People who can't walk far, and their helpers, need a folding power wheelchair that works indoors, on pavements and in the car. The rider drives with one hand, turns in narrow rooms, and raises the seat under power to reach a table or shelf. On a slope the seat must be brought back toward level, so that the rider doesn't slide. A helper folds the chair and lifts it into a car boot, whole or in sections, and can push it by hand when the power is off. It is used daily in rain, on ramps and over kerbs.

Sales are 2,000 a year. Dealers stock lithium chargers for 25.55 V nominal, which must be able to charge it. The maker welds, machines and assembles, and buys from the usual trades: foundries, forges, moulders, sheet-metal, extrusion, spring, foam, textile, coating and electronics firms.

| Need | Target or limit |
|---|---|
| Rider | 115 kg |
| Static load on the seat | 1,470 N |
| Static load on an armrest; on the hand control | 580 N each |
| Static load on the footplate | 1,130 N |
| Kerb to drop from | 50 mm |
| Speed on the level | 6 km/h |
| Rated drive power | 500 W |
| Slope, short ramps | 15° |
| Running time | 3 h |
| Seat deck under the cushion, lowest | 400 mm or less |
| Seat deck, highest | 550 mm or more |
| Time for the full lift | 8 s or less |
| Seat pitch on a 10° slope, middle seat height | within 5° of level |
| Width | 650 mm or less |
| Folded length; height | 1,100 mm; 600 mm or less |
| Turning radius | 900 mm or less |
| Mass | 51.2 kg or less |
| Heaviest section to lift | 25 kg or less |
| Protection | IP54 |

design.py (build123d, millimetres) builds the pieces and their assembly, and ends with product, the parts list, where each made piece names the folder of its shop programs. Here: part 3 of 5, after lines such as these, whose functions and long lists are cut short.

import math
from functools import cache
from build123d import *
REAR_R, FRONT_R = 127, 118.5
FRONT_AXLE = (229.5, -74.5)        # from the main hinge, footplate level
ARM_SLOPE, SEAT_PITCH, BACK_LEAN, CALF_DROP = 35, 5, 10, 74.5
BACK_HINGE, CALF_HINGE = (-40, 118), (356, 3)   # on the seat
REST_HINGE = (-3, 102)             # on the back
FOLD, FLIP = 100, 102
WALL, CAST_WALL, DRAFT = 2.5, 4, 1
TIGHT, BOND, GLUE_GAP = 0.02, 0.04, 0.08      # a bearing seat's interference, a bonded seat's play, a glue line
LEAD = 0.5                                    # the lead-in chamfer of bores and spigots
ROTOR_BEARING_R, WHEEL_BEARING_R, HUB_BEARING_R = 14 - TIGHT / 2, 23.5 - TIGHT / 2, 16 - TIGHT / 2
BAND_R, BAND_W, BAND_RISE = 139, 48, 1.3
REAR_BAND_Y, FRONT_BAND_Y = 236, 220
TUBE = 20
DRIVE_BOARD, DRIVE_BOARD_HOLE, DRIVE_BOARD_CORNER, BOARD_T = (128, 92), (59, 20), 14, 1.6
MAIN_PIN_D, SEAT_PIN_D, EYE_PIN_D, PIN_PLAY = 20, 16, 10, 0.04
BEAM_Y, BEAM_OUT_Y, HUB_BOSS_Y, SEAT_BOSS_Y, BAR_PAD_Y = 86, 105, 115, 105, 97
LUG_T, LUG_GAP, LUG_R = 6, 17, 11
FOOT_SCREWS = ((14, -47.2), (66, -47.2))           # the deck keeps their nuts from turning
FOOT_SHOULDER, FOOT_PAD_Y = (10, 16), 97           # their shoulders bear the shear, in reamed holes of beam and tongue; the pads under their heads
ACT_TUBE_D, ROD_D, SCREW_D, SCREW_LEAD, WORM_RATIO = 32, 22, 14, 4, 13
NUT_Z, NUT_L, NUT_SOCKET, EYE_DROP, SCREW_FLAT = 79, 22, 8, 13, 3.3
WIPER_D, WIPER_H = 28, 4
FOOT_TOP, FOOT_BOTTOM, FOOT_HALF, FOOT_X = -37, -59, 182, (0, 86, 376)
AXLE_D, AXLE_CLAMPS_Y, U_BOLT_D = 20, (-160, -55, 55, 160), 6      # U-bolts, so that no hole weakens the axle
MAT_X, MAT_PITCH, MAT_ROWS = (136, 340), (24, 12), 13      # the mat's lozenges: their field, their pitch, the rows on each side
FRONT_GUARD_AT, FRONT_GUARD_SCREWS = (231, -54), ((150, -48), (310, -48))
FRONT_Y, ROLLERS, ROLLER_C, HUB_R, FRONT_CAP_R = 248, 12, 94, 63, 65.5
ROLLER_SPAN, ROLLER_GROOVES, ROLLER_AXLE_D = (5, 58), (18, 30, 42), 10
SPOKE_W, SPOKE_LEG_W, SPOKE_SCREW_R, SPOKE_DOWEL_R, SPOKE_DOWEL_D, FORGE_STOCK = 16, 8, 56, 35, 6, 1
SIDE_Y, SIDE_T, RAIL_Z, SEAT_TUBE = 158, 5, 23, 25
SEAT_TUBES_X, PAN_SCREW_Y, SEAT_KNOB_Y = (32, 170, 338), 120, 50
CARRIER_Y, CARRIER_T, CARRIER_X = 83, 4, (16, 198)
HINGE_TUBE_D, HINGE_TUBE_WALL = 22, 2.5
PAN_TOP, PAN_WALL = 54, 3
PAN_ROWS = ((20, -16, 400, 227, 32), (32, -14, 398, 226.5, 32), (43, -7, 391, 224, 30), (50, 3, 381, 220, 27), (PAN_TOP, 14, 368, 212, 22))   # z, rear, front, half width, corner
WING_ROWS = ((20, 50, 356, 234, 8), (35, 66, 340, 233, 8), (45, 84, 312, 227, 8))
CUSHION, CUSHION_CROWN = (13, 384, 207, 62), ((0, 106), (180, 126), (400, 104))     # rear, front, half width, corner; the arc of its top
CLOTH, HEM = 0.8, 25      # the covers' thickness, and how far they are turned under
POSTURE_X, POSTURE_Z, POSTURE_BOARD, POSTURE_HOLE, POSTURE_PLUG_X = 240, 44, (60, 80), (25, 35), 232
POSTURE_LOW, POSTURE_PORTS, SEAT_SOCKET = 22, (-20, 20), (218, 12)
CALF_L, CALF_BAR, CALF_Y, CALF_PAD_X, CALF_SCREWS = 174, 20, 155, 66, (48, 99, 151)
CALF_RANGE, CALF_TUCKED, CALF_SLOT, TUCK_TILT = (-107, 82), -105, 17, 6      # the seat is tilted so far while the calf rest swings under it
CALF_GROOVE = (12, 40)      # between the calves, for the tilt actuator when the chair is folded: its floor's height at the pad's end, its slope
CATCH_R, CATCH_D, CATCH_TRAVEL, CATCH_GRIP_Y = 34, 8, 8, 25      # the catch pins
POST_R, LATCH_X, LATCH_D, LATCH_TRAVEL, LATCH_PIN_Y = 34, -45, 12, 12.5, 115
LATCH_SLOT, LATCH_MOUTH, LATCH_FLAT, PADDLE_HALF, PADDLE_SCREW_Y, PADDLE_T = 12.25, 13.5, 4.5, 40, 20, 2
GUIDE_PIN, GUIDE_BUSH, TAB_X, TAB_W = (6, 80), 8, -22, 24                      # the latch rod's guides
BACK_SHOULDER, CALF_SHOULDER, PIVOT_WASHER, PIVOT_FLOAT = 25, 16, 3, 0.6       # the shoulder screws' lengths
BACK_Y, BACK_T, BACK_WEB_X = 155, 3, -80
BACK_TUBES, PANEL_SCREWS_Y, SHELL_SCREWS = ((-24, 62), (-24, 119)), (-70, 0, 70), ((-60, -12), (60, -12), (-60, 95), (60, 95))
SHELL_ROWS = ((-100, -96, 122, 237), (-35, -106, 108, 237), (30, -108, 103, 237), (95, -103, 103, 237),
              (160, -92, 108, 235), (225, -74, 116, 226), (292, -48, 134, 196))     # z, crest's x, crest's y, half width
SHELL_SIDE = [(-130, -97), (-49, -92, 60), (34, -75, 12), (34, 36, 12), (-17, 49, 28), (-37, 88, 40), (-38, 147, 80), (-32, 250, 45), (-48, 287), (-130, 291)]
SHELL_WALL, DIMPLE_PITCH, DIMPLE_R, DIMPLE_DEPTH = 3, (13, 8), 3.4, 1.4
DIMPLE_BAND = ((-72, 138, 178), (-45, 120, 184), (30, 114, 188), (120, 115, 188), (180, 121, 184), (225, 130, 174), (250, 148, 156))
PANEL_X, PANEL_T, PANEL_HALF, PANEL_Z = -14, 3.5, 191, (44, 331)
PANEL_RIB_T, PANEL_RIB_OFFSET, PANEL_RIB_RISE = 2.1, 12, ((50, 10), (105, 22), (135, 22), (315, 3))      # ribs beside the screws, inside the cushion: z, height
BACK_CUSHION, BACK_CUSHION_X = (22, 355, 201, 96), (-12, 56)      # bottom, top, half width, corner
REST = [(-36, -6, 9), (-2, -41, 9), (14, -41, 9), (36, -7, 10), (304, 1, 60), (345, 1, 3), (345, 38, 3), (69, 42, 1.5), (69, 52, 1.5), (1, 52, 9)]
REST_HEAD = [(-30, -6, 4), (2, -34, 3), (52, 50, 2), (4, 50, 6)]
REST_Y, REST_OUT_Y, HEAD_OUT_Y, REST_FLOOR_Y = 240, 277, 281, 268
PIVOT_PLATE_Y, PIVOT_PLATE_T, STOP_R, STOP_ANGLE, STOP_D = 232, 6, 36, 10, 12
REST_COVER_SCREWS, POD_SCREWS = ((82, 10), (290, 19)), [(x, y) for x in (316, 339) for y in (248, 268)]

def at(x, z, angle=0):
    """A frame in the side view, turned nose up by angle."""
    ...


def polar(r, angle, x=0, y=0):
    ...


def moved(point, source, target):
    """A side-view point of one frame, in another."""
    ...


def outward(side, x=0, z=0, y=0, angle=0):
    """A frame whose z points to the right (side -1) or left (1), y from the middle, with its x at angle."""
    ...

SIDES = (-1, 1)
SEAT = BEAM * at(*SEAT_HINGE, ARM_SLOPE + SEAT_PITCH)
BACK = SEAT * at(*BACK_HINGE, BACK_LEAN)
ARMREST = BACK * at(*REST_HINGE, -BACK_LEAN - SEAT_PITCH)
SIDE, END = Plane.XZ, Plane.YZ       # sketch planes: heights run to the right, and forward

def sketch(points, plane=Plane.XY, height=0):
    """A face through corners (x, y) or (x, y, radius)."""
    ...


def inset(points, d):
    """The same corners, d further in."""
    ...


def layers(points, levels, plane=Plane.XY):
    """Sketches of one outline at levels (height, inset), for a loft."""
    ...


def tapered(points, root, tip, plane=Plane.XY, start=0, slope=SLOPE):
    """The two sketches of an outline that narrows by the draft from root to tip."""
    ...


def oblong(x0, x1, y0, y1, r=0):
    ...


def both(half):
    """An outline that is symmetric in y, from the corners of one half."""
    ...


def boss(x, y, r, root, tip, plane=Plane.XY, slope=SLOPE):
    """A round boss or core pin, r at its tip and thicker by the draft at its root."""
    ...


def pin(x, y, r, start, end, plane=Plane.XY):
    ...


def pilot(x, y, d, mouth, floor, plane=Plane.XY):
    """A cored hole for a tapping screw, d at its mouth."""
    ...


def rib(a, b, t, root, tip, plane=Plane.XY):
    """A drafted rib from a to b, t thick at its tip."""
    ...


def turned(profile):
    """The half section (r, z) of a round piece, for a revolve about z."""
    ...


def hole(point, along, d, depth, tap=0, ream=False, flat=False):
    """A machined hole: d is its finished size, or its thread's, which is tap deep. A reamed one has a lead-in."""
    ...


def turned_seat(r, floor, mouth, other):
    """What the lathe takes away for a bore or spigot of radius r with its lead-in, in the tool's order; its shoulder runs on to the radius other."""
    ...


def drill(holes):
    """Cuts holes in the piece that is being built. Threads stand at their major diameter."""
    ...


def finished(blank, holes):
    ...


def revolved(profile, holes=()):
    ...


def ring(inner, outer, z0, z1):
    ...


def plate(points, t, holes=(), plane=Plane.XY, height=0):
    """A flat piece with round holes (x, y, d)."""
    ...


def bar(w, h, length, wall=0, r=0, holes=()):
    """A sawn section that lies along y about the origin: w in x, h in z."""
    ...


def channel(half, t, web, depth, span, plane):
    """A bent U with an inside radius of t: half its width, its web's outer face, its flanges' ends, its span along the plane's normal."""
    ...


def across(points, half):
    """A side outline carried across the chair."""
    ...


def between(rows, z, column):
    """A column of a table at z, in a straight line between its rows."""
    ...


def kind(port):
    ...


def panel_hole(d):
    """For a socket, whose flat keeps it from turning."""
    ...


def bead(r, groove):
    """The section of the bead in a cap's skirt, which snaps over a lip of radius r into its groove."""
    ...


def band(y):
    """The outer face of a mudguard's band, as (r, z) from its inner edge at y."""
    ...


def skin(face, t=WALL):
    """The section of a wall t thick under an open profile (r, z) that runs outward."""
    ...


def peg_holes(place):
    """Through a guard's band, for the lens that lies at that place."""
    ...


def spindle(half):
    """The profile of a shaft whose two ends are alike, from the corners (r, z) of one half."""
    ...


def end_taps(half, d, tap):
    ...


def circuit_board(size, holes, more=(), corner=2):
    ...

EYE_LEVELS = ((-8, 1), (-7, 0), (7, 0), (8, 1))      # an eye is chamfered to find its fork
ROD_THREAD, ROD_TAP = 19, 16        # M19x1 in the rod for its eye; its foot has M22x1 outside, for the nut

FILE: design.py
def make_rod_wiper():
    """Its lip points outward and hugs the rod; z = 0 on the floor of its seat."""
    r, seat = ROD_D / 2, WIPER_D / 2 + 0.1
    return revolved([(r + 0.6, 0), (seat - LEAD, 0), (seat, LEAD), (seat, WIPER_H), (r + 1.6, WIPER_H), (r + 0.4, WIPER_H + 1.5), (r - 0.2, WIPER_H + 1.2), (r + 0.6, WIPER_H - 1.5)])


def make_rod_eye():
    """The pin is at the origin."""
    with BuildPart() as eye:
        loft(layers([(-7, -EYE_DROP), (7, -EYE_DROP), (10, 9.5, 8.5), (-10, 9.5, 8.5)], EYE_LEVELS, SIDE), ruled=True)
        add([pin(0, 0, ROD_D / 2 - 1, -EYE_DROP, 1.2 - EYE_DROP), pin(0, 0, ROD_THREAD / 2, -EYE_DROP, -EYE_DROP - 13)])
        add(pin(0, 0, EYE_PIN_D / 2 + 0.03, -9, 9, SIDE), mode=Mode.SUBTRACT)
    return eye.part


CLIP_ROOM = 1
PIN_GRIP = LUG_GAP / 2 + LUG_T + CLIP_ROOM / 2      # from the fork's middle to the head, and to the clip


def make_clevis_pin():
    """ISO 2341, 10 mm, with a groove for an E-clip that lies clear of the welded fork's scatter and its powder."""
    r, groove, tip = EYE_PIN_D / 2 - 0.01, -PIN_GRIP, PIN_GRIP - 35
    return revolved([(0, tip), (r, tip, 0.5), (r, groove - 1.05), (4, groove - 1.05), (4, groove), (r, groove), (r, PIN_GRIP), (9, PIN_GRIP), (9, PIN_GRIP + 4, 1), (0, PIN_GRIP + 4)])


# ================================================================ footplate
FOOT_PLAN = both([(FOOT_X[0], BEAM_Y + 1, 5), (FOOT_X[1], BEAM_Y + 1, 6), (FOOT_X[1], 118, 20), (116, FOOT_HALF, 10), (350, FOOT_HALF, 30), (FOOT_X[2], 140, 40)])
AXLE_SEAT, U_BOLT_X = FRONT_AXLE[1] + AXLE_D / 2 + 5, (AXLE_D + U_BOLT_D) / 2
U_BOLT_LEG = AXLE_SEAT - FRONT_AXLE[1] + 10
AXLE_NUTS = [(FRONT_AXLE[0] + s * U_BOLT_X, y) for y in AXLE_CLAMPS_Y for s in SIDES]
TONGUE_CUTTER, TONGUE_MILLED, GIRDER_T, FOOT_NUT_Y = 10, 30, 5.5, BEAM_Y - 5.7
# Two girders a side lead from the axle to the tongue, and are deepest at its front screws, where two more tie them together
INNER_GIRDER_Y, OUTER_GIRDER_Y, CROSS_GIRDERS_X = 62, FOOT_NUT_Y + 0.4 + GIRDER_T / 2, [FOOT_SCREWS[1][0] + s * 12 for s in SIDES]
GIRDER_LOW, GIRDER_AT_AXLE, GIRDER_AT_HEEL = -71, FRONT_AXLE[1] + AXLE_D / 2 + 1, FOOT_BOTTOM + 0.5

GIRDER_SIDE = [(4.5, FOOT_TOP), (4, GIRDER_AT_HEEL), (12, GIRDER_AT_HEEL, 20), (44, GIRDER_LOW, 20), (86, GIRDER_LOW, 40), (150, GIRDER_AT_AXLE, 40), (FOOT_X[2], GIRDER_AT_AXLE), (FOOT_X[2], FOOT_TOP)]
FOOT_HOLES = [*(hole((x, s * BEAM_Y, z), (0, -s, 0), FOOT_SHOULDER[0] + 0.1, BEAM_Y - FOOT_NUT_Y + 2, ream=True, flat=True) for x, z in FOOT_SCREWS for s in SIDES),
              *(hole((x, s * FOOT_HALF, z), (0, -s, 0), 3.4, 6) for x, z in FRONT_GUARD_SCREWS for s in SIDES)]


@cache
def cast_footplate():
    deck = FOOT_TOP - 3.5
    with BuildPart() as foot:
        loft(layers(FOOT_PLAN, ((FOOT_BOTTOM, 0), (FOOT_TOP - 1, 0.35), (FOOT_TOP, 1.3))), ruled=True)
        loft(tapered(FOOT_PLAN, FOOT_BOTTOM - 1, deck, start=4.6, slope=0.011), ruled=True, mode=Mode.SUBTRACT)
        ribs = [*(((FOOT_X[0] + 2, y), (FOOT_X[2] - 2, y)) for y in (-INNER_GIRDER_Y, -28, 0, 28, INNER_GIRDER_Y)), *(((90, y), (FOOT_X[2] - 2, y)) for y in (-112, 112)), *(((x, 2 - FOOT_HALF), (x, FOOT_HALF - 2)) for x in (170, FRONT_AXLE[0], 295))]
        add([rib(a, b, 2.5, deck + 1, FOOT_BOTTOM + 2) for a, b in ribs])
        girders = [*(((FOOT_X[0] + 4, s * y), (FRONT_AXLE[0], s * y)) for y in (INNER_GIRDER_Y, OUTER_GIRDER_Y) for s in SIDES), *(((x, -OUTER_GIRDER_Y), (x, OUTER_GIRDER_Y)) for x in CROSS_GIRDERS_X),
                   *(((FRONT_AXLE[0] + s * U_BOLT_X, AXLE_CLAMPS_Y[0]), (FRONT_AXLE[0] + s * U_BOLT_X, AXLE_CLAMPS_Y[-1])) for s in SIDES)]      # one on each side of the axle joins all four saddles
        with BuildPart():
            add([rib(a, b, GIRDER_T, deck + 1, GIRDER_LOW - 1) for a, b in girders])
            add(across(GIRDER_SIDE, FOOT_HALF), mode=Mode.INTERSECT)
        saddles = [oblong(FRONT_AXLE[0] - U_BOLT_X - 11, FRONT_AXLE[0] + U_BOLT_X + 11, y - 11.5, y + 11.5, 11) for y in AXLE_CLAMPS_Y]
        for saddle in saddles:
            loft(tapered(saddle, deck + 1, FRONT_AXLE[1] + 7), ruled=True)
        add(pin(*FRONT_AXLE, AXLE_D / 2, -200, 200, SIDE), mode=Mode.SUBTRACT)
        for saddle in saddles:      # a well for the two nuts
            loft(tapered(saddle, FOOT_TOP + 1, AXLE_SEAT, start=3.2), ruled=True, mode=Mode.SUBTRACT)
        add([boss(x, y, 3.3, AXLE_SEAT + 1, FRONT_AXLE[1]) for x, y in AXLE_NUTS], mode=Mode.SUBTRACT)
    return foot.part


@cache
def make_footplate():
    with BuildPart() as foot:
        add(cast_footplate())
        for s in SIDES:     # the tongue is milled to the width between the beams
            extrude(sketch(oblong(FOOT_X[0] - 10, FOOT_X[1] - 0.5, *sorted((s * BEAM_Y, s * (BEAM_Y + TONGUE_CUTTER))), TONGUE_CUTTER / 2 - 0.01), height=FOOT_TOP - TONGUE_MILLED), TONGUE_MILLED + 1, dir=(0, 0, 1), mode=Mode.SUBTRACT)
        drill(FOOT_HOLES)
    return foot.part


@cache
def make_foot_mat():
    plan = both([(94, 114, 12), (122, FOOT_HALF - 7, 6), (346, FOOT_HALF - 7, 25), (FOOT_X[2] - 7, 138, 35)])
    with BuildPart() as mat:
        loft(layers(plan, ((0, 0), (2, 0.3))), ruled=True)
        long, wide = MAT_PITCH[0] / 2 - 1, MAT_PITCH[1] - 3.5
        stud = loft(tapered([(-long, 0), (0, -wide), (long, 0), (0, wide)], 1, 3.2, slope=0.1), ruled=True, mode=Mode.PRIVATE)
        add([Pos(x, s * row * MAT_PITCH[1]) * stud for s in SIDES for row in range(1, MAT_ROWS + 1) for x in range(MAT_X[0] + row % 2 * MAT_PITCH[0] // 2, MAT_X[1] + 1, MAT_PITCH[0])])
        add(rib((MAT_X[0] - long, 0), (MAT_X[1] + long, 0), 3.5, 1, 3.2))
    return mat.part


HUB_Y, HUB_FLANGE_Y = FRONT_Y - 9, FRONT_Y + SPOKE_LEG_W / 2
AXLE_END, HUB_PLATE_Y = HUB_Y + 17.8, FRONT_Y - SPOKE_LEG_W / 2 - 3
FRONT_SHAFT = spindle([(AXLE_D / 2, HUB_Y), (7.49, HUB_Y), (7.49, AXLE_END - 0.6), (6.9, AXLE_END)])
FRONT_SHAFT_ENDS = end_taps(AXLE_END, 8, 18)


def make_front_axle():
    return revolved(FRONT_SHAFT, FRONT_SHAFT_ENDS)


def make_u_bolt():
    """The origin lies on the axle."""
    with BuildPart() as bolt:
        revolve(Face(Wire.make_circle(U_BOLT_D / 2, Plane((U_BOLT_X, 0, 0)))), Axis.Y, 180)
        add([pin(s * U_BOLT_X, 0, U_BOLT_D / 2, 0, U_BOLT_LEG) for s in SIDES])
    return bolt.part


FRONT_GUARD = [(0, FOOT_HALF), (120, FOOT_HALF, 7), (122, 197, 3), (127, 200, 4), *band(FRONT_BAND_Y)]
FRONT_LENSES = [outward(s, y=FRONT_BAND_Y, angle=92) for s in SIDES]
FRONT_GUARD_HOLES = peg_holes(FRONT_LENSES[0])


@cache
def moulded_front_guard():
    """The origin lies on the axis of the band."""
    x0, z0 = FRONT_GUARD_AT
    keep = [(x - x0, z - z0) for x, z in ((80, -36), (120, -36), (126, FOOT_BOTTOM), (340, FOOT_BOTTOM), (352, -34), (339, 6), (350, 28), (390, 32), (390, 110), (80, 110))]
    wall = [*skin(FRONT_GUARD)[:-1], (0, FOOT_HALF + WALL)]
    web = [(104, FOOT_HALF + 1.2), (118.8, FOOT_HALF + 1.2, 6), (120.9, 197.8, 4), (126.2, 200.9, 3), (BAND_R - 1.2, FRONT_BAND_Y + 0.4, 4), (BAND_R - 0.2, FRONT_BAND_Y + 38), (BAND_R - 7, FRONT_BAND_Y + 8, 10), (106, 203, 8)]
    with BuildPart() as guard:
        add(Solid.revolve(turned(wall).rotate(Axis.Z, -90), 360, Axis.Z).moved(SIDE.location))
        with BuildPart():
            add([rib((x, 55), (x, 150), 1.2, FOOT_HALF, FRONT_BAND_Y + 40, SIDE) for x in (-84, -42, 0, 42, 84)])
            add(Solid.revolve(turned(web), 180, Axis.Z).moved(SIDE.location), mode=Mode.INTERSECT)
        loft(tapered(keep, FOOT_HALF - 2, 275, SIDE), mode=Mode.INTERSECT)
        add([pin(x - x0, z - z0, 2.3, FOOT_HALF - 1, FOOT_HALF + 4, SIDE) for x, z in FRONT_GUARD_SCREWS], mode=Mode.SUBTRACT)
    return guard.part


@cache
def make_right_front_guard():
    return finished(moulded_front_guard(), FRONT_GUARD_HOLES)


def make_left_front_guard():
    return mirror(make_right_front_guard(), Plane.XZ)


# ================================================================ roller wheels
SPOKE_ANGLES = [15 + k * 360 / ROLLERS for k in range(ROLLERS)]
SPOKE_DOWELS, HUB_END_Y = [polar(SPOKE_DOWEL_R, k * 360 / ROLLERS) for k in range(ROLLERS)], HUB_Y + 21
HUB_CASTING = [(13.5, HUB_Y - 3), (19.8, HUB_Y - 3), (20.2, HUB_FLANGE_Y - 0.5, 1), (HUB_R + 0.2, HUB_FLANGE_Y - 0.5), (HUB_R, 267), (HUB_R - 2.6, 267), (HUB_R - 2.8, HUB_FLANGE_Y + 4, 1), (20, HUB_FLANGE_Y + 4, 1), (19.8, HUB_END_Y), (15.7, HUB_END_Y), (15.3, HUB_Y + 0.5), (13.6, HUB_Y + 0.5)]
HUB_GROOVE = (HUB_R - 0.7, 262.5, 265.5)      # for the bead of the cap: r, from, to
HUB_SEAT = turned_seat(HUB_BEARING_R, HUB_Y, HUB_END_Y, 13)
HUB_CUTS = [HUB_SEAT, oblong(22, 66, HUB_FLANGE_Y - 2, HUB_FLANGE_Y), oblong(HUB_GROOVE[0], 66, *HUB_GROOVE[1:])]
HUB_HOLES = [*(hole((*polar(SPOKE_SCREW_R, a), HUB_FLANGE_Y), (0, 0, 1), 5, 12, tap=12) for a in SPOKE_ANGLES), *(hole((*p, HUB_FLANGE_Y), (0, 0, 1), SPOKE_DOWEL_D, 10, ream=True) for p in SPOKE_DOWELS)]


@cache
def cast_front_hub():
    with BuildPart() as hub:
        revolve(turned(HUB_CASTING), Axis.Z)
        add([*(boss(*polar(SPOKE_SCREW_R, a), 4.6, HUB_FLANGE_Y + 3, HUB_FLANGE_Y + 9) for a in SPOKE_ANGLES), *(boss(*p, 6, HUB_FLANGE_Y + 3, HUB_FLANGE_Y + 7) for p in SPOKE_DOWELS)])
    return hub.part


@cache
def make_front_hub():
    with BuildPart() as hub:
        add(cast_front_hub())
        for cut in HUB_CUTS:
            revolve(turned(cut), Axis.Z, mode=Mode.SUBTRACT)
        drill(HUB_HOLES)
    return hub.part


def make_hub_plate():
    with BuildPart() as disc:
        add(ring(21, HUB_R, 0, 3))
        add([*(pin(*polar(SPOKE_SCREW_R, a), 2.75, -1, 4) for a in SPOKE_ANGLES), *(pin(*p, SPOKE_DOWEL_D / 2 + 0.15, -1, 4) for p in SPOKE_DOWELS)], mode=Mode.SUBTRACT)
    return disc.part


def plain_front_cap():
    r = FRONT_CAP_R
    with BuildPart() as cap:
        with BuildSketch(Plane.XZ):
            with BuildLine():
                Polyline((r - 0.8, 273), (r - 0.2, 272), (r, 262), (HUB_R + 0.2, 262), (HUB_R + 0.05, 270.8))
                TangentArc((0, 276.5), (HUB_R + 0.05, 270.8), tangent=(1, 0))
                Line((0, 276.5), (0, 279))
                TangentArc((0, 279), (r - 0.8, 273), tangent=(1, 0))
            make_face()
        revolve(axis=Axis.Z)
    return cap.part


def make_front_cap():
    with BuildPart() as cap:
        add(plain_front_cap())
        revolve(bead(HUB_R, HUB_GROOVE), Axis.Z)
    return cap.part


# A spoke lies in the wheel's plane: x along its roller, y outward. Its head stands in the roller's hollow tail
# A drop from a kerb of 50 mm puts up to 3.4 kN on one roller. That bends the neck with 600 MPa and the axle with 820; both are hardened, and yield above 950.
SPOKE_FACE, AXLE_FOOT = 24, 11.5
SPOKE = [(10.8, ROLLER_C + 8.5, 3), (5.6, 94.8, 20), (-5.8, 80.9, 60), (-15, 71.4, 15), (-22, 56, 20), (-23.6, 25.2, 5.4), (-12.6, 23.9, 5.4), (-8, 52, 30), (4.2, 77.2, 9), (SPOKE_FACE + 2, 86.2, 3), (SPOKE_FACE + 2, ROLLER_C + 8.5, 3)]
SPOKE_SCREW, SPOKE_DOWEL = polar(SPOKE_SCREW_R, 105), polar(SPOKE_DOWEL_R, 120)
SPOKE_LEG = Plane((0, 0, 0), x_dir=(*polar(1, 102), 0), z_dir=(*polar(1, 12), 0))      # x runs out along the leg
SPOKE_LEG_END, SPOKE_BLEND = HUB_R + 2.5, 2
SPOKE_HOLES = [hole((SPOKE_FACE, ROLLER_C, 0), (-1, 0, 0), ROLLER_AXLE_D, SPOKE_FACE - AXLE_FOOT, ream=True, flat=True),
               *(hole((*p, SPOKE_LEG_W / 2), (0, 0, -1), d, SPOKE_LEG_W + 2, ream=True) for p, d in ((SPOKE_DOWEL, SPOKE_DOWEL_D + 0.05), (SPOKE_SCREW, 5.1)))]


@cache
def forge_spoke():
    """A wide neck and head on a thin leg, with a draft of 6 degrees."""
    half, leg = SPOKE_W / 2, SPOKE_LEG_W / 2 + FORGE_STOCK
    with BuildPart() as spoke:
        loft(layers(SPOKE, ((-half, 2), (0.5 - half, 1.1), (1.5 - half, 0.66), (0, 0), (half - 1.5, 0.66), (half - 0.5, 1.1), (half, 2))), ruled=True)
        for s in SIDES:
            extrude(sketch([(0, s * leg), (SPOKE_LEG_END + 1.5, s * leg, 8), (SPOKE_LEG_END + 11, s * (half + 1)), (0, s * (half + 1))], SPOKE_LEG), 30, both=True, mode=Mode.SUBTRACT)
    return spoke.part


@cache
def make_spoke():
    """Both sides of the leg and the head's face are milled. A dowel and a close-fitting screw set it within 0.2 degrees."""
    with BuildPart() as spoke:
        add(forge_spoke())
        for s in SIDES:
            extrude(sketch(oblong(0, SPOKE_LEG_END, *sorted((s * SPOKE_LEG_W / 2, s * SPOKE_W)), SPOKE_BLEND), SPOKE_LEG), 30, both=True, mode=Mode.SUBTRACT)
        add(pin(ROLLER_C, 0, SPOKE_W, SPOKE_FACE, SPOKE_FACE + 3, END), mode=Mode.SUBTRACT)
        drill(SPOKE_HOLES)
    return spoke.part


# A roller turns in a flanged polymer bush on a ground pin, and the flange takes its thrust. At a friction of 0.1 a turn asks 14 to 41 N m of the 70 that the drives give.
# It clears its neighbours and the spokes by 1.5 mm or more.
ROLLER_BUSH_D, ROLLER_BUSH_L, ROLLER_FLOAT = 12, 25, 0.25
SLEEVE = (SPOKE_FACE + ROLLER_FLOAT + 1, SPOKE_FACE + ROLLER_FLOAT + ROLLER_BUSH_L)
AXLE_HEAD, NOSE_BORE_R, CORE_RIBS = SLEEVE[1] + ROLLER_FLOAT, 6.9, 6
CORE_SKIN = [(22.4, ROLLER_SPAN[0]), (21, 17), (16.2, 34), (10.8, 48), (9, 53)]
CORE_HOLLOW = [(8.7, 39.5), (9.2, 40), (10, 39.5), (12.2, 32), (16.6, 17), (18.6, 9), (20, ROLLER_SPAN[0])]
CORE_HOLES = [hole((0, 0, SLEEVE[0]), (0, 0, 1), ROLLER_BUSH_D, ROLLER_BUSH_L + 1, ream=True)]


def roller_axle(stock=0):
    """Its profile. The foot stands on the floor of the spoke's bore, which sets the roller's end float."""
    r = (ROLLER_AXLE_D - BOND) / 2 + stock
    return [(0, AXLE_FOOT), (4.3, AXLE_FOOT), (r, AXLE_FOOT + 1.2), (r, AXLE_HEAD), (6.5, AXLE_HEAD), (6.5, AXLE_HEAD + 2), (6, AXLE_HEAD + 2.5), (0, AXLE_HEAD + 2.5)]


def make_roller_axle():
    """Hardened stainless steel, bonded in the spoke; warmed, it comes out again."""
    return revolved(roller_axle())


@cache
def cast_roller_core():
    """A cup with a wall of 4 mm, ribbed to the sleeve for the bush."""
    with BuildPart() as core:
        revolve(turned([*CORE_SKIN, (NOSE_BORE_R, CORE_SKIN[-1][1]), (NOSE_BORE_R - 0.1, SLEEVE[1]), (5.7, SLEEVE[1]), (5.4, SLEEVE[0]), (8.4, SLEEVE[0]), *CORE_HOLLOW]), Axis.Z)
        with BuildPart():
            add([rib(polar(7, a), polar(17, a), 3, 42, SLEEVE[0] + 1.5) for a in range(0, 360, 360 // CORE_RIBS)])
            add(Solid.make_cone(16.5, 11.5, 17, Plane.XY.offset(SLEEVE[0])), mode=Mode.INTERSECT)
    return core.part


def make_roller_core():
    return finished(cast_roller_core(), CORE_HOLES)


def tread_r(s):
    """Each roller's edge lies on the wheel's circle."""
    return math.sqrt(FRONT_R ** 2 - s ** 2) - ROLLER_C


@cache
def make_roller_tread():
    """Its nose runs on past the core as a soft lip, which hands the load over to the next roller."""
    s0, s1 = ROLLER_SPAN
    with BuildPart() as tread:
        with BuildSketch(Plane.XZ):
            with BuildLine():
                Polyline((tread_r(s0), s0), *CORE_SKIN, (NOSE_BORE_R, CORE_SKIN[-1][1]), (NOSE_BORE_R + 0.1, s1), (tread_r(s1), s1))
                ThreePointArc(*((tread_r(s), s) for s in (s0, 30, s1)))
            make_face()
        revolve(axis=Axis.Z)
        for s in ROLLER_GROOVES:    # each groove is broken by four bridges
            groove = Solid.revolve(turned([(tread_r(s) - 1.2, s - 0.6), (tread_r(s) + 2, s - 1.1), (tread_r(s) + 2, s + 1.1), (tread_r(s) - 1.2, s + 0.6)]), 82, Axis.Z)
            add([Rot(0, 0, 4 + a) * groove for a in range(0, 360, 90)], mode=Mode.SUBTRACT)
    return tread.part


# ================================================================ seat frame
SEAT_KNOBS = [(x, s * SEAT_KNOB_Y) for x in SEAT_TUBES_X[:2] for s in SIDES]
HINGE_TUBE_Y = BEAM_Y - 1.5
HINGE_TUBE_HOLES = [hole((0, 0, s * HINGE_TUBE_Y), (0, 0, -s), SEAT_PIN_D + 2, 18, ream=True) for s in SIDES]


def make_seat_carrier():
    root = RAIL_Z - 2 * CARRIER_T - 1
    flange = [(-14.5, root, 13.9), (-14.5, -14.5, 14.4), (13, -14.5, 14), (34, 3, 20), (122, 6, 3), (122, root)]
    with BuildPart() as carrier:
        add(channel(CARRIER_Y, CARRIER_T, RAIL_Z, root, (CARRIER_X[0], 122), END))
        extrude(sketch(both([(122, 70), (CARRIER_X[1], 70, 10)]), height=RAIL_Z), CARRIER_T, dir=(0, 0, -1))
        for y in (CARRIER_Y - CARRIER_T, -CARRIER_Y):
            extrude(sketch(flange, SIDE, y), CARRIER_T, dir=SIDE.z_dir)
        add([pin(0, 0, HINGE_TUBE_D / 2 + 0.15, -90, 90, SIDE), *(pin(x, y, 3.5, 10, 30) for x, y in SEAT_KNOBS)], mode=Mode.SUBTRACT)
    return carrier.part


def make_hinge_tube():
    return finished(ring(HINGE_TUBE_D / 2 - HINGE_TUBE_WALL, HINGE_TUBE_D / 2, -HINGE_TUBE_Y, HINGE_TUBE_Y), HINGE_TUBE_HOLES)


SEAT_SIDE_HOLES = [hole((*p, SIDE_T), (0, 0, -1), 10, SIDE_T + 2, ream=True) for p in (BACK_HINGE, CALF_HINGE)]
# The right side plate runs between two washers and places the back and the calf rest. The left one floats by 3 mm each way on its screws' shoulders, which takes up the scatter of the welded widths.
PIVOT_HEAD_Y = SIDE_Y + SIDE_T + PIVOT_WASHER + PIVOT_FLOAT


def cut_seat_side():
    """J-shaped post with the latch's jaws, rail and calf rest bracket in one plate. The upper jaw's ramp lifts the latch rod as the back is raised, and the longer lower jaw stops it."""
    top, jaw = RAIL_Z + SEAT_TUBE, LATCH_X - LATCH_D / 2
    post = [(POST_R, -14, 15), (POST_R, POST_R, POST_R - 0.5), (-6, POST_R, 20), (*polar(-jaw, 157), 4), (jaw + 0.5, LATCH_MOUTH / 2), (LATCH_X - 2.5, LATCH_SLOT / 2),
            (LATCH_X + LATCH_D / 2 + 0.1, LATCH_SLOT / 2, LATCH_D / 2), (LATCH_X + LATCH_D / 2 + 0.1, -LATCH_SLOT / 2, LATCH_D / 2), (jaw - LATCH_TRAVEL, -LATCH_SLOT / 2, 1), (jaw - LATCH_TRAVEL, -20, 8)]
    outline = [(-74, 62, 45), (-42, RAIL_Z - 1, 45), (278, RAIL_Z - 1), (286, 8, 3), (304, 6, 3), (348, -56, 8), (393, -28, 1), (391, -24.5, 1), (387, -25, 1.5), (366, 12, 10), (356, top, 5), (-18, top, 16), (-27, 88, 10),
               *(moved(p, BACK, SEAT) for p in post)]
    with BuildPart() as side:
        add(plate(outline, SIDE_T, [(*BACK_HINGE, 9.5), (*CALF_HINGE, 9.5), (*polar(CATCH_R, CALF_TUCKED - CALF_DROP, *CALF_HINGE), CATCH_D + 0.3)]))
        with BuildSketch(Pos(*CALF_HINGE)):
            SlotArc(Edge.make_circle(CATCH_R, start_angle=-CALF_DROP, end_angle=CALF_SLOT - CALF_DROP), CATCH_D + 0.3)
        extrude(amount=SIDE_T, mode=Mode.SUBTRACT)
    return side.part


def make_seat_side():
    return finished(cut_seat_side(), SEAT_SIDE_HOLES)


SEAT_CROSS = dict(w=SEAT_TUBE, h=SEAT_TUBE, length=2 * SIDE_Y, wall=3, r=4)
SEAT_CROSS_HOLES = [*(hole((0, s * PAN_SCREW_Y, SEAT_TUBE / 2), (0, 0, -1), 4, SEAT_TUBE + 3, tap=SEAT_TUBE + 3) for s in SIDES),      # tapped through both walls
                    *(hole((0, s * SEAT_KNOB_Y, -SEAT_TUBE / 2), (0, 0, 1), 6, SEAT_TUBE + 3, tap=SEAT_TUBE + 3) for s in SIDES)]


def make_seat_tube():
    return bar(**SEAT_CROSS, holes=SEAT_CROSS_HOLES)


PAN_SCREWS = [(x, s * PAN_SCREW_Y) for x in SEAT_TUBES_X[::2] for s in SIDES]
POSTURE_SPOTS = [(POSTURE_X + sx * POSTURE_HOLE[0], sy * POSTURE_HOLE[1]) for sx in SIDES for sy in SIDES]
TUBE_TOP = RAIL_Z + SEAT_TUBE
PAN_SEAT = TUBE_TOP + 3.5
PAN_RAIL_Y, PAN_RAIL_X, PAN_RAIL_T, PAN_FOOT_R, PAN_NOTCH_R = SIDE_Y + SIDE_T / 2, (20, 349), 1.8, 3.3, 10      # a rib rests on each side plate, ends in a cored foot and bears the pan's overhang


@cache
def make_seat_pan():
    """An upturned tray with a raised wing on each side."""
    def rows(table, t):
        return [sketch(oblong(x0 + t, x1 - t, t - w, w - t, r - t), height=z - t * max(0.2, k / (len(table) - 1))) for k, (z, x0, x1, w, r) in enumerate(table)]
    deck = PAN_TOP - PAN_WALL
    with BuildPart() as pan:
        for table in (PAN_ROWS, WING_ROWS):
            loft(rows(table, 0), ruled=True)
        for table in (PAN_ROWS, WING_ROWS):
            loft(rows(table, PAN_WALL), ruled=True, mode=Mode.SUBTRACT)
        loft(tapered(oblong(-40, 15, -SIDE_Y - 10, SIDE_Y + 10, PAN_NOTCH_R), 10, 60), ruled=True, mode=Mode.SUBTRACT)      # the posts and the arm pass here
        add([rib((x + dx, -150), (x + dx, 150), 1.8, deck + 1, TUBE_TOP) for x in SEAT_TUBES_X for dx in (-8, 8)])
        for y in (-PAN_RAIL_Y, PAN_RAIL_Y):
            add([rib((PAN_RAIL_X[0], y), (PAN_RAIL_X[1], y), PAN_RAIL_T, deck + 1, TUBE_TOP), boss(PAN_RAIL_X[1], y, PAN_FOOT_R, deck + 1, TUBE_TOP)])
            add(boss(PAN_RAIL_X[1], y, PAN_FOOT_R - PAN_RAIL_T, TUBE_TOP - 1, deck), mode=Mode.SUBTRACT)
        bays = zip(SEAT_TUBES_X, SEAT_TUBES_X[1:])
        add([rib((a + 14, y), (b - 14, y), 1.6, deck + 1, deck - 11) for a, b in bays for y in (-135, -95, 95, 135, *((-45, 0, 45) if a < 100 else ()))])
        add([*(boss(x, y, 7, deck + 1, TUBE_TOP) for x, y in PAN_SCREWS), *(boss(x, y, 3, deck + 1, POSTURE_Z) for x, y in POSTURE_SPOTS)])
        add([*(boss(x, y, 4.5, PAN_TOP + 1, PAN_SEAT) for x, y in PAN_SCREWS), *(pin(x, y, 2.3, 40, 53) for x, y in PAN_SCREWS), *(pilot(x, y, 2.4, POSTURE_Z - 1, deck + 1) for x, y in POSTURE_SPOTS)], mode=Mode.SUBTRACT)
    return pan.part


SEAT_PLAN = oblong(*CUSHION[:2], -CUSHION[2], CUSHION[2], CUSHION[3])


def covering(outside, inside, opening):
    """A cover of coated cloth, whose hem is turned under the foam as far as the opening."""
    with BuildPart() as cover:
        add(outside)
        add([inside, opening], mode=Mode.SUBTRACT)
    return cover.part


@cache
def seat_shape(t):
    """The upholstered seat, t under its surface."""
    crown = [(x, z - t) for x, z in CUSHION_CROWN]
    (x0, z0), _, (x1, z1) = crown
    with BuildPart() as cushion:
        extrude(sketch(inset(SEAT_PLAN, t), height=PAN_TOP + t), 90, dir=(0, 0, 1), taper=2)
        with BuildSketch(SIDE):
            with BuildLine():
                ThreePointArc(*crown)
                Polyline((x0, z0), (x0, 0), (x1, 0), (x1, z1))
            make_face()
        extrude(amount=CUSHION[2] + 10, both=True, mode=Mode.INTERSECT)
        fillet(cushion.faces().sort_by(Axis.Z)[-1].edges(), 20 - t)
    return cushion.part


def make_seat_cushion():
    with BuildPart() as cushion:
        add([seat_shape(CLOTH), plate(inset(SEAT_PLAN, HEM + 2), 2 * CLOTH, height=PAN_TOP)])
    return cushion.part


def seat_opening(less=0):
    return plate(inset(SEAT_PLAN, HEM + less), 2 * HEM + 2, height=PAN_TOP - 2 * HEM)


def make_seat_cover():
    return covering(seat_shape(0), seat_shape(CLOTH), seat_opening())


def make_posture_board():
    return circuit_board(POSTURE_BOARD, POSTURE_HOLE)


SEAT_PORT = Pos(*SEAT_SOCKET, POSTURE_LOW) * Rot(0, 0, 165) * Rot(180, 0, 0)


def make_posture_cover():
    """A tray whose four wells clamp the board under the pan. The trunk plugs into its floor, and is pulled there before the seat is lifted off.."""
    plan = oblong(POSTURE_X - POSTURE_BOARD[0] / 2 - 5, POSTURE_X + POSTURE_BOARD[0] / 2 + 5, -POSTURE_BOARD[1] / 2 - 5, POSTURE_BOARD[1] / 2 + 5, 6)
    rim, seat = PAN_TOP - PAN_WALL - 0.2, POSTURE_Z - BOARD_T
    with BuildPart() as cover:
        loft(tapered(plan, rim, POSTURE_LOW), ruled=True)
        loft(tapered(plan, rim + 1, POSTURE_LOW + 2, start=2), ruled=True, mode=Mode.SUBTRACT)
        add([boss(x, y, 5, POSTURE_LOW + 1, seat) for x, y in POSTURE_SPOTS])
        add([*(boss(x, y, 3.2, POSTURE_LOW - 1, seat - 2) for x, y in POSTURE_SPOTS), *(pin(x, y, 1.6, 30, 46) for x, y in POSTURE_SPOTS)], mode=Mode.SUBTRACT)
        extrude(sketch(oblong(plan[0][0] + 3.5, plan[0][0] + 23, POSTURE_PORTS[0] - 4.5, POSTURE_PORTS[0] + 4.5, 4), height=POSTURE_LOW), 2, dir=(0, 0, 1), mode=Mode.SUBTRACT)
        extrude(SEAT_PORT * panel_hole(kind("trunk")[0]), 2, dir=(0, 0, 1), mode=Mode.SUBTRACT)
    return cover.part


# ================================================================ calf rest
CALF_IN_Y = CALF_Y - CALF_BAR
CALF_RAIL = dict(w=CALF_BAR, h=CALF_BAR, length=CALF_L + 11, r=3)
CALF_MID = (CALF_L - 11) / 2
CALF_SOCKET = CALF_SHOULDER - PIVOT_HEAD_Y + CALF_Y
CALF_RAIL_HOLES = [hole((0, -CALF_MID, CALF_BAR / 2), (0, 0, -1), 10, CALF_SOCKET, ream=True, flat=True), hole((0, CATCH_R - CALF_MID, CALF_BAR / 2), (0, 0, -1), CATCH_D + 0.1, CALF_BAR + 1.5, ream=True),
                   hole((0, -CALF_MID, CALF_BAR / 2 - CALF_SOCKET), (0, 0, -1), 8, CALF_BAR - 2, tap=CALF_BAR - 2),
                   *(hole((0, x - CALF_MID, CALF_BAR / 2), (0, 0, -1), d, CALF_BAR + 2, tap=(CALF_BAR + 2) * tap) for x, d, tap in ((CALF_SCREWS[0], 5, 1), *((x, 5.5, 0) for x in CALF_SCREWS[1:])))]
CALF_WEB, CALF_T = -9, 2


def make_calf_rail():
    return bar(**CALF_RAIL, holes=CALF_RAIL_HOLES)


def side_holes(d, *xs):
    return [hole((x, s * CALF_IN_Y, 0), (0, -s, 0), d, 4) for x in xs for s in SIDES]


BRACE_HOLES, TRAY_HOLES = [*side_holes(5.5, CALF_SCREWS[0]), *side_holes(CATCH_D + 0.5, CATCH_R)], side_holes(5.5, *CALF_SCREWS[1:])


def cut_calf_brace():
    """Its two slots guide the grips of the catches, and end their travel."""
    span = (CATCH_R - 14, CATCH_R + 22)
    with BuildPart() as brace:
        add(channel(CALF_IN_Y, CALF_T, CALF_WEB, 9, span, END))
        add([pin(CATCH_R, s * 100, 2.5, -12, 0) for s in SIDES], mode=Mode.SUBTRACT)
        with BuildSketch(Plane.XY.offset(CALF_WEB)):
            with Locations(*((CATCH_R, s * (CATCH_GRIP_Y - CATCH_TRAVEL / 2)) for s in SIDES)):
                SlotCenterToCenter(CATCH_TRAVEL, 4.3, rotation=90)
            with Locations((span[1], 0)):
                RectangleRounded(10, 22, 1)
        extrude(amount=CALF_T, mode=Mode.SUBTRACT)
    return brace.part


def make_calf_brace():
    return finished(cut_calf_brace(), BRACE_HOLES)


def cut_calf_tray():
    with BuildPart() as tray:
        add(channel(CALF_IN_Y, CALF_T, CALF_WEB, 9, (CALF_PAD_X + 4, CALF_L - 2), END))
        extrude(sketch(oblong(126, 190, -66, 66, 3), height=-12), 8, mode=Mode.SUBTRACT)
    return tray.part


def make_calf_tray():
    return finished(cut_calf_tray(), TRAY_HOLES)


CATCH_SPRING = dict(wire=0.7, outer=7.4, active_coils=10, free_length=33, fitted_length=28)
CATCH_FOOT, CATCH_TIP = CATCH_SPRING["fitted_length"] / 2, SIDE_Y + SIDE_T
CATCH_PIN = [(0, CATCH_FOOT - 5), (2.3, CATCH_FOOT - 5), (2.8, CATCH_FOOT - 4.5), (2.8, CATCH_FOOT), (CATCH_D / 2, CATCH_FOOT), (CATCH_D / 2, CATCH_TIP - 1), (CATCH_D / 2 - 1, CATCH_TIP), (0, CATCH_TIP)]
CATCH_HOLES = [hole((CATCH_D / 2, 0, CATCH_GRIP_Y), (-1, 0, 0), 4, CATCH_D + 2, ream=True)]


def make_catch_pin():
    """Pinched together by their grips, the two pins leave the brackets. They hold the calf rest in the slot, tucked in the hole, or raised on the bracket's front edge."""
    return revolved(CATCH_PIN, CATCH_HOLES)


def coil(spring):
    return ring(spring["outer"] / 2 - spring["wire"], spring["outer"] / 2, 0, spring["fitted_length"])


def make_catch_spring():
    return coil(CATCH_SPRING)


CALF_FOOT = both([(CALF_PAD_X + 5, 120, 5), (CALF_L - 4, 120, 5), (CALF_L - 4, 67, 3), (125, 67, 3)])


def calf_shape(t):
    """The upholstered calf pad with its foot in the tray, t under its surface."""
    face = oblong(CALF_PAD_X, CALF_L, -CALF_IN_Y, CALF_IN_Y, 14)
    with BuildPart() as pad:
        loft(layers(face, ((10 + t, t), (38 - 0.15 * t, 0.6 + t), (46 - 0.5 * t, 3 + 0.9 * t), (51 - 0.85 * t, 7 + 0.55 * t), (53 - t, 13 + 0.15 * t))), ruled=True)
        loft(layers(CALF_FOOT, ((12, 0.4 * t - 2), (10 + t, 0.4 * t - 2), (8 + 0.4 * t, t), (CALF_WEB + CALF_T + t, t + 0.3))), ruled=True)
        add(at(CALF_L, CALF_GROOVE[0], -CALF_GROOVE[1]) * Solid.extrude(sketch(inset([(-52, 70), (-12, 0, 18), (12, 0, 18), (52, 70)], -t), END, -80), (80.5, 0, 0)), mode=Mode.SUBTRACT)
    return pad.part


def make_calf_pad():
    return calf_shape(CLOTH)


def calf_opening(less=0):
    return plate(inset(CALF_FOOT, 15 + less), HEM + 4, height=CALF_WEB - HEM)


def make_calf_cover():
    return covering(calf_shape(0), calf_shape(CLOTH), calf_opening())


# ================================================================ back
UPRIGHT = Plane((0, 0, 0), x_dir=(0, -1, 0), z_dir=(0, 0, 1))      # sketches of (right, forward)
LATCH_PINS = [s * LATCH_PIN_Y for s in SIDES]


BOSS_SPIGOT, BOSS_R, BOSS_L = 18, 11, 28
BOSS_SOCKET = BACK_SHOULDER - PIVOT_HEAD_Y + BACK_Y
PIVOT_BOSS = [(4, -BOSS_L), (BOSS_R - LEAD, -BOSS_L), (BOSS_R, LEAD - BOSS_L), (BOSS_R, -BACK_T), (BOSS_SPIGOT / 2, -BACK_T), (BOSS_SPIGOT / 2, -LEAD), (BOSS_SPIGOT / 2 - LEAD, 0), (5 + LEAD, 0), (5, -LEAD), (5, -BOSS_SOCKET), (4, -BOSS_SOCKET)]


GUIDE_HOLES, TAB_HOLE = [hole((BACK_WEB_X + BACK_T, y, 0), (-1, 0, 0), GUIDE_BUSH, BACK_T + 2, ream=True) for y in LATCH_PINS], [hole((0, 0, 0), (0, 0, 1), GUIDE_BUSH, BACK_T + 2, ream=True)]

def cut_back_frame():
    """A bent U between the posts. The armrest tube passes through both flanges and is welded all round: 580 N on the pod make 110 MPa in that seam."""
    root = BACK_WEB_X + 2 * BACK_T + 1
    x, z = BACK_TUBES[1]
    side = [(root, -28), (6, -19, 16), (22, 2, 16), (-6, 34, 20), (-6, z + 21, 10), (-46, z + 21, 10), (root + 6, 112), (root, 112)]
    with BuildPart() as frame:
        add(channel(BACK_Y, BACK_T, BACK_WEB_X, root, (-28, 112), UPRIGHT))
        for y in (BACK_Y - BACK_T, -BACK_Y):
            extrude(sketch(side, SIDE, y), BACK_T, dir=SIDE.z_dir)
        half, window = LATCH_SLOT / 2, TUBE / 2 + 0.15
        add([pin(0, 0, BOSS_SPIGOT / 2 + 0.1, -160, 160, SIDE), across(oblong(x - window, x + window, z - window, z + window, 4), 160),
             across(oblong(LATCH_X - LATCH_TRAVEL - LATCH_D / 2, LATCH_X + LATCH_D / 2, -half, half, LATCH_D / 2), 160)], mode=Mode.SUBTRACT)
        extrude(sketch(oblong(-128, 128, 14, 78, 12), END, BACK_WEB_X - 1), 5, dir=(1, 0, 0), mode=Mode.SUBTRACT)
        add([*(pin(y, z, 2.3, BACK_WEB_X - 1, BACK_WEB_X + 4, END) for y, z in SHELL_SCREWS), *(pin(y, 0, GUIDE_BUSH / 2 - 0.25, BACK_WEB_X - 1, BACK_WEB_X + 4, END) for y in LATCH_PINS)], mode=Mode.SUBTRACT)
    return frame.part


def make_back_frame():
    return finished(cut_back_frame(), GUIDE_HOLES)


def cut_latch_tab():
    """Hangs from the lower back tube, and holds the front bush of a guide pin."""
    top = BACK_TUBES[0][1] - TUBE / 2
    return plate([(-TAB_W / 2, top), (-TAB_W / 2, -10, 9), (TAB_W / 2, -10, 9), (TAB_W / 2, top)], BACK_T, [(0, 0, GUIDE_BUSH - 0.5)])


def make_latch_tab():
    return finished(cut_latch_tab(), TAB_HOLE)


def make_pivot_boss():
    """Welded in the back frame. The screw's shoulder stands in its bore, so that the thread bears no shear; z = 0 on the flange's outer face."""
    return revolved(PIVOT_BOSS)


BACK_TUBE = dict(w=TUBE, h=TUBE, length=2 * (BACK_Y - BACK_T), wall=2, r=3)
ARM_TUBE = dict(w=TUBE, h=TUBE, length=2 * PIVOT_PLATE_Y, wall=3, r=4)
BACK_TUBE_HOLES = [hole((TUBE / 2, y, 0), (-1, 0, 0), 4, TUBE + 3, tap=TUBE + 3) for y in PANEL_SCREWS_Y]      # tapped through both walls


def make_back_tube():
    return bar(**BACK_TUBE, holes=BACK_TUBE_HOLES)


def make_arm_tube():
    return bar(**ARM_TUBE, holes=BACK_TUBE_HOLES)


def make_pivot_plate():
    """Carries an armrest's spindle; its two horns are the armrest's stops."""
    x, z = (BACK_TUBES[1][k] - REST_HINGE[k] for k in (0, 1))
    lobe = [moved(p, BACK * at(*REST_HINGE), ARMREST) for p in oblong(x - 12, x + 30, z - 24, z + 13, 4)]
    horn = [(0, 0), (STOP_R + 4, 0), (STOP_R + 4, 16, 3), (10, 27.5)]
    with BuildPart() as pivot:
        with BuildSketch():
            Circle(STOP_R - STOP_D / 2 - 0.5)
            add([sketch(lobe), sketch(horn).rotate(Axis.Z, STOP_ANGLE + FLIP), sketch([(u, -v, *r) for u, v, *r in reversed(horn)]).rotate(Axis.Z, STOP_ANGLE)])
            Circle(8.1, mode=Mode.SUBTRACT)
            SlotArc(Edge.make_circle(STOP_R, start_angle=STOP_ANGLE, end_angle=STOP_ANGLE + FLIP), STOP_D + 0.06, mode=Mode.SUBTRACT)
        extrude(amount=PIVOT_PLATE_T)
    return pivot.part


PLATE_OUT_Y = PIVOT_PLATE_Y + PIVOT_PLATE_T
SPINDLE_END = REST_FLOOR_Y + 0.2
REST_SPINDLE = [(0, PIVOT_PLATE_Y), (7.5, PIVOT_PLATE_Y), (8, PIVOT_PLATE_Y + 0.5), (8, PLATE_OUT_Y), (9.98, PLATE_OUT_Y), (9.98, SPINDLE_END - 0.6), (9.4, SPINDLE_END), (0, SPINDLE_END)]
REST_SPINDLE_HOLES = [hole((0, 0, SPINDLE_END), (0, 0, -1), 8, 22, tap=17)]
LATCH_ROD = spindle([(LATCH_D / 2, SIDE_Y + SIDE_T + 2), (LATCH_D / 2 - 1, SIDE_Y + SIDE_T + 3)])
PADDLE_SCREWS = [s * PADDLE_SCREW_Y for s in SIDES]
LATCH_ROD_HOLES = [*(hole((LATCH_D / 2, 0, y), (-1, 0, 0), 6, LATCH_D + 2, ream=True) for y in LATCH_PINS), *(hole((LATCH_FLAT, 0, y), (-1, 0, 0), 5, LATCH_D + 1, tap=LATCH_D + 1) for y in PADDLE_SCREWS)]
LATCH_SPRING = dict(wire=0.7, outer=10, active_coils=6, free_length=34, fitted_length=LATCH_X - LATCH_D / 2 - BACK_WEB_X - BACK_T - 1)


def make_rest_spindle():
    return revolved(REST_SPINDLE, REST_SPINDLE_HOLES)


def make_latch_rod():
    """With 580 N on each armrest its ends carry 2.8 kN, and bend with 155 MPa. Two pins guide it in bushes that stay 58 mm apart."""
    with BuildPart() as rod:
        add(revolved(LATCH_ROD, LATCH_ROD_HOLES))
        extrude(sketch(oblong(-LATCH_D, LATCH_D, -PADDLE_HALF - 1, PADDLE_HALF + 1), END, LATCH_FLAT), 3, dir=(1, 0, 0), mode=Mode.SUBTRACT)
    return rod.part


def make_latch_paddle():
    """The back's release: fingers reach it by the notch under the shell, and pull it rearward with 28 N, or 34 N at a friction of 0.3. The origin lies on the rod's flat."""
    t, knee, lip = PADDLE_T, -34, polar(12, -45)
    inner = (t, knee + t * math.tan(math.radians(22.5)))
    section = [(0, 8), (0, knee, 2 * t), (lip[0], knee + lip[1]), polar(t, 45, lip[0], knee + lip[1]), (*inner, t), (t, 8)]
    with BuildPart() as paddle:
        add(across(section, PADDLE_HALF))
        add([pin(y, 0, 2.75, -1, t + 1, END) for y in PADDLE_SCREWS], mode=Mode.SUBTRACT)
    return paddle.part


def make_latch_spring():
    return coil(LATCH_SPRING)


def shell_body(t):
    """The shell's plan at each row: a sunk middle panel, a crest on each side, and wings that wrap forward."""
    sections = []
    for z, x, crest, w in SHELL_ROWS:
        plan = both([(x + 8, crest - 17, 16), (x - 1, crest, 8), (x + 13, w - 9, 38), (60, w)])
        sections.append(sketch(inset(plan, t) if t else plan, height=z))
    return sections


@cache
def make_back_shell():
    outline = [(-260, -99), (-195, -93, 40), (-45, -53, 60), (45, -53, 60), (195, -93, 40), (260, -99), (260, 290), (128, 290), (100, 256, 3), (-100, 256, 3), (-128, 290), (-260, 290)]
    with BuildPart() as shell:
        loft(shell_body(0))
        outside = shell.part
        loft(shell_body(SHELL_WALL), mode=Mode.SUBTRACT)
        add(across(SHELL_SIDE, 260), mode=Mode.INTERSECT)
        loft(tapered(outline, -115, 45, END, -1), ruled=True, mode=Mode.INTERSECT)

        def skin_at(y, z):
            return min(outside.find_intersection_points(Axis((-200, y, z), (1, 0, 0))), key=lambda hit: hit[0].X)
        add([boss(y, z, 3.8, skin_at(y, z)[0].X + 1.8, BACK_WEB_X, END) for y, z in SHELL_SCREWS])
        add([pilot(y, z, 3.5, BACK_WEB_X + 1, skin_at(y, z)[0].X + SHELL_WALL + 0.5, END) for y, z in SHELL_SCREWS], mode=Mode.SUBTRACT)
        dimples = []
        for row, z in enumerate(range(DIMPLE_BAND[0][0], DIMPLE_BAND[-1][0], DIMPLE_PITCH[1])):
            for column in range(8, 16):
                y = (column + row % 2 / 2) * DIMPLE_PITCH[0]
                if between(DIMPLE_BAND, z, 1) <= y <= between(DIMPLE_BAND, z, 2):
                    point, normal = skin_at(y, z)
                    centre = point + normal * math.copysign(DIMPLE_R - DIMPLE_DEPTH, -normal.X)
                    dimples += [Pos(centre.X, s * centre.Y, centre.Z) * Rot(0, 0, 180) * Solid.make_sphere(DIMPLE_R) for s in SIDES]
        add(dimples, mode=Mode.SUBTRACT)
    return shell.part


def panel_plan(x):
    """The back's curve in plan, with its middle at x, and all that lies in front of it."""
    return both([(x, 120, 190), (x + 30, 210), (80, 210)])


PANEL_SCREWS = [(y, z) for _, z in BACK_TUBES for y in PANEL_SCREWS_Y]


def panel_ribs(play=0):
    """A lean of 400 N at the shoulder blades bends them to 28 MPa over the armrest tube, and pulls 400 N on each lower screw."""
    face, low, high = PANEL_X + PANEL_T, PANEL_RIB_RISE[0][0] - play, PANEL_RIB_RISE[-1][0] + play
    crest = [(face + rise + play, z) for z, rise in PANEL_RIB_RISE]
    with BuildPart(mode=Mode.PRIVATE) as ribs:
        add([rib((y + s * PANEL_RIB_OFFSET, low), (y + s * PANEL_RIB_OFFSET, high), PANEL_RIB_T + 2 * play, face - 1, max(crest)[0] + 1, END) for y in PANEL_SCREWS_Y for s in SIDES])
        extrude(sketch([(PANEL_X, low - 5), (crest[0][0], low - 5), *crest, (crest[-1][0], high + 5), (PANEL_X, high + 5)], SIDE), PANEL_HALF, both=True, mode=Mode.INTERSECT)
    return ribs.solids()


@cache
def make_back_panel():
    with BuildPart() as panel:
        extrude(sketch(panel_plan(PANEL_X)), 360, dir=(0, 0, 1))
        extrude(sketch(inset(panel_plan(PANEL_X), PANEL_T)), 360, dir=(0, 0, 1), mode=Mode.SUBTRACT)
        loft(tapered(oblong(-PANEL_HALF, PANEL_HALF, *PANEL_Z, 72), -20, 30, END), ruled=True, mode=Mode.INTERSECT)
        add(panel_ribs())
        add([pin(y, z, 2.3, -20, 0, END) for y, z in PANEL_SCREWS], mode=Mode.SUBTRACT)
    return panel.part


BACK_FACE = oblong(-BACK_CUSHION[2], BACK_CUSHION[2], *BACK_CUSHION[:2], BACK_CUSHION[3])


@cache
def back_shape(t):
    """The upholstered back, t under its surface."""
    with BuildPart() as cushion:
        extrude(sketch(inset(BACK_FACE, t), END, BACK_CUSHION_X[0]), BACK_CUSHION_X[1] - BACK_CUSHION_X[0] - t, dir=(1, 0, 0), taper=2)
        fillet(cushion.faces().sort_by(Axis.X)[-1].edges(), 28 - t)
        extrude(sketch(inset(panel_plan(PANEL_X), PANEL_T + t)), 360, dir=(0, 0, 1), mode=Mode.INTERSECT)
        rear = [e for face in cushion.faces() if face.normal_at().X < -0.8 for e in face.edges()]
        fillet([e for e in rear if rear.count(e) == 1], 9 - t)
    return cushion.part


@cache
def make_back_cushion():
    with BuildPart() as cushion:
        add(back_shape(CLOTH))
        add([*panel_ribs(1.5), *(boss(y, z, 6.5, -12, PANEL_X + 8, END, 0.2) for y, z in PANEL_SCREWS)], mode=Mode.SUBTRACT)
    return cushion.part


def back_opening(less=0):
    """Round the panel's ribs."""
    half = PANEL_SCREWS_Y[-1] + PANEL_RIB_OFFSET + 5
    return plate(inset(oblong(-half, half, PANEL_Z[0] + 3, PANEL_Z[1] - 11, 2), less), HEM + 6, plane=END, height=PANEL_X - HEM)


def make_back_cover():
    return covering(back_shape(0), back_shape(CLOTH), back_opening())


# ================================================================ armrests
STOP_AT = polar(STOP_R, STOP_ANGLE)
REST_WEBS = (((0, 0), STOP_AT, 6), (STOP_AT, (33, 50.5), 4), ((0, 0), (13, 50), 4), ((0, 0), (6, -39.5), 4), ((5, 13), (69, 39.5), 4))      # they tie both bosses to each other, to the rim and to its step: from, to, thickness
REST_PORT = (58, 23)
PAD_AT = (69, 42)
REFLECTOR_AT = (-18.1, 21.2, 57.5)      # its middle on the head's rear edge, and that edge's slope
REST_HOLES = [hole((x, -REST_Y, z), (0, -1, 0), d, depth, ream=True, flat=True) for x, z, d, depth in ((0, 0, 23, 29), (*STOP_AT, STOP_D, 28.5))]
POD_HOLES = [hole((x, -y, 0.5), (0, 0, 1), 5, 10, tap=10) for x, y in POD_SCREWS]


@cache
def cast_armrest(pod):
    """Open inboard; the head stands proud round a recess for the pivot's screw. The one that carries the joystick's pod has pads and a cable notch in its nose."""
    face = REST_OUT_Y - 3
    head = [*REST[:3], (66, 50, 3), (1.5, 51.5, 9)]
    with BuildPart() as rest:
        loft(layers(REST, ((REST_Y, 0), (REST_OUT_Y - 1.2, 0.45), (REST_OUT_Y, 1.4)), SIDE), ruled=True)
        loft(layers(head, ((face + 1, 0.9), (HEAD_OUT_Y - 2, 2.4)), SIDE), ruled=True)
        loft(tapered(REST, REST_Y - 1, face, SIDE, 3, 0.011), ruled=True, mode=Mode.SUBTRACT)
        add([boss(0, 0, 15, face + 1, REST_Y, SIDE), boss(0, 0, 17.5, face + 1, REST_FLOOR_Y - 3, SIDE), boss(*STOP_AT, 9.5, face + 1, REST_Y, SIDE)])
        loft(tapered([(27, 2), (31, -11), (35.5, -5.8), (46, -5), (44, 9)], face + 1, REST_Y + 2, SIDE), ruled=True)      # ties the stop's boss to the rim
        add([rib(a, b, t, face + 1, REST_Y + 1, SIDE) for a, b, t in REST_WEBS])
        add([boss(x, z, 3.4, face + 1, REST_Y, SIDE) for x, z in REST_COVER_SCREWS])
        add([rib((x, low), (x + 25, high), 2, face + 1, REST_Y + 20, SIDE) for x, low, high in ((110, -2.6, 38.8), (170, -0.8, 37.9), (225, 0.8, 37.1))])
        add([boss(0, 0, 14.4, HEAD_OUT_Y, REST_FLOOR_Y, SIDE), boss(0, 0, 10.3, REST_Y - 1, REST_FLOOR_Y + 1, SIDE), boss(*STOP_AT, 4.9, REST_Y - 1, face, SIDE)], mode=Mode.SUBTRACT)
        add([boss(x, z, 1.1, REST_Y - 1, REST_Y + 9, SIDE) for x, z in REST_COVER_SCREWS], mode=Mode.SUBTRACT)
        if pod:
            add([rib((x, 3), (x, 7.5), 11, face + 1, REST_Y + 2, SIDE) for x in (POD_SCREWS[0][0], POD_SCREWS[-1][0] - 1)])
            extrude(sketch([(13.5, -REST_Y + 1), (14, -REST_Y - 16, 3), (29.5, -REST_Y - 16, 3), (30, -REST_Y + 1)], Plane((0, 0, 0), x_dir=(0, 0, 1), z_dir=(-1, 0, 0)), -347), 7, dir=(-1, 0, 0), mode=Mode.SUBTRACT)
    return rest.part


@cache
def make_right_armrest():
    return finished(cast_armrest(True), [*REST_HOLES, *POD_HOLES])


def make_left_armrest():
    return mirror(finished(cast_armrest(False), REST_HOLES), Plane.XZ)


REST_COVER, LEFT_REST_COVER = ([(44, -4.8, 2), (end, 1.5, 2), (end, 37.8, 2), (67, 41), (67, 50, 2), (36, 50, 3), (36, 29, 2), (44, 14, 2)] for end in (306, 344.5))
REST_COVER_HOLES = [*((x, z, 3.2) for x, z in REST_COVER_SCREWS), (*REST_PORT, 14)]


def make_rest_cover():
    """Closes the armrest's inboard side."""
    return plate(REST_COVER, 1.5, REST_COVER_HOLES)


def make_left_rest_cover():
    """It runs on to the nose, and has no hole for a cable."""
    return plate(LEFT_REST_COVER, 1.5, REST_COVER_HOLES[:-1])


def make_rest_insert():
    return plate(REST_HEAD, 2)
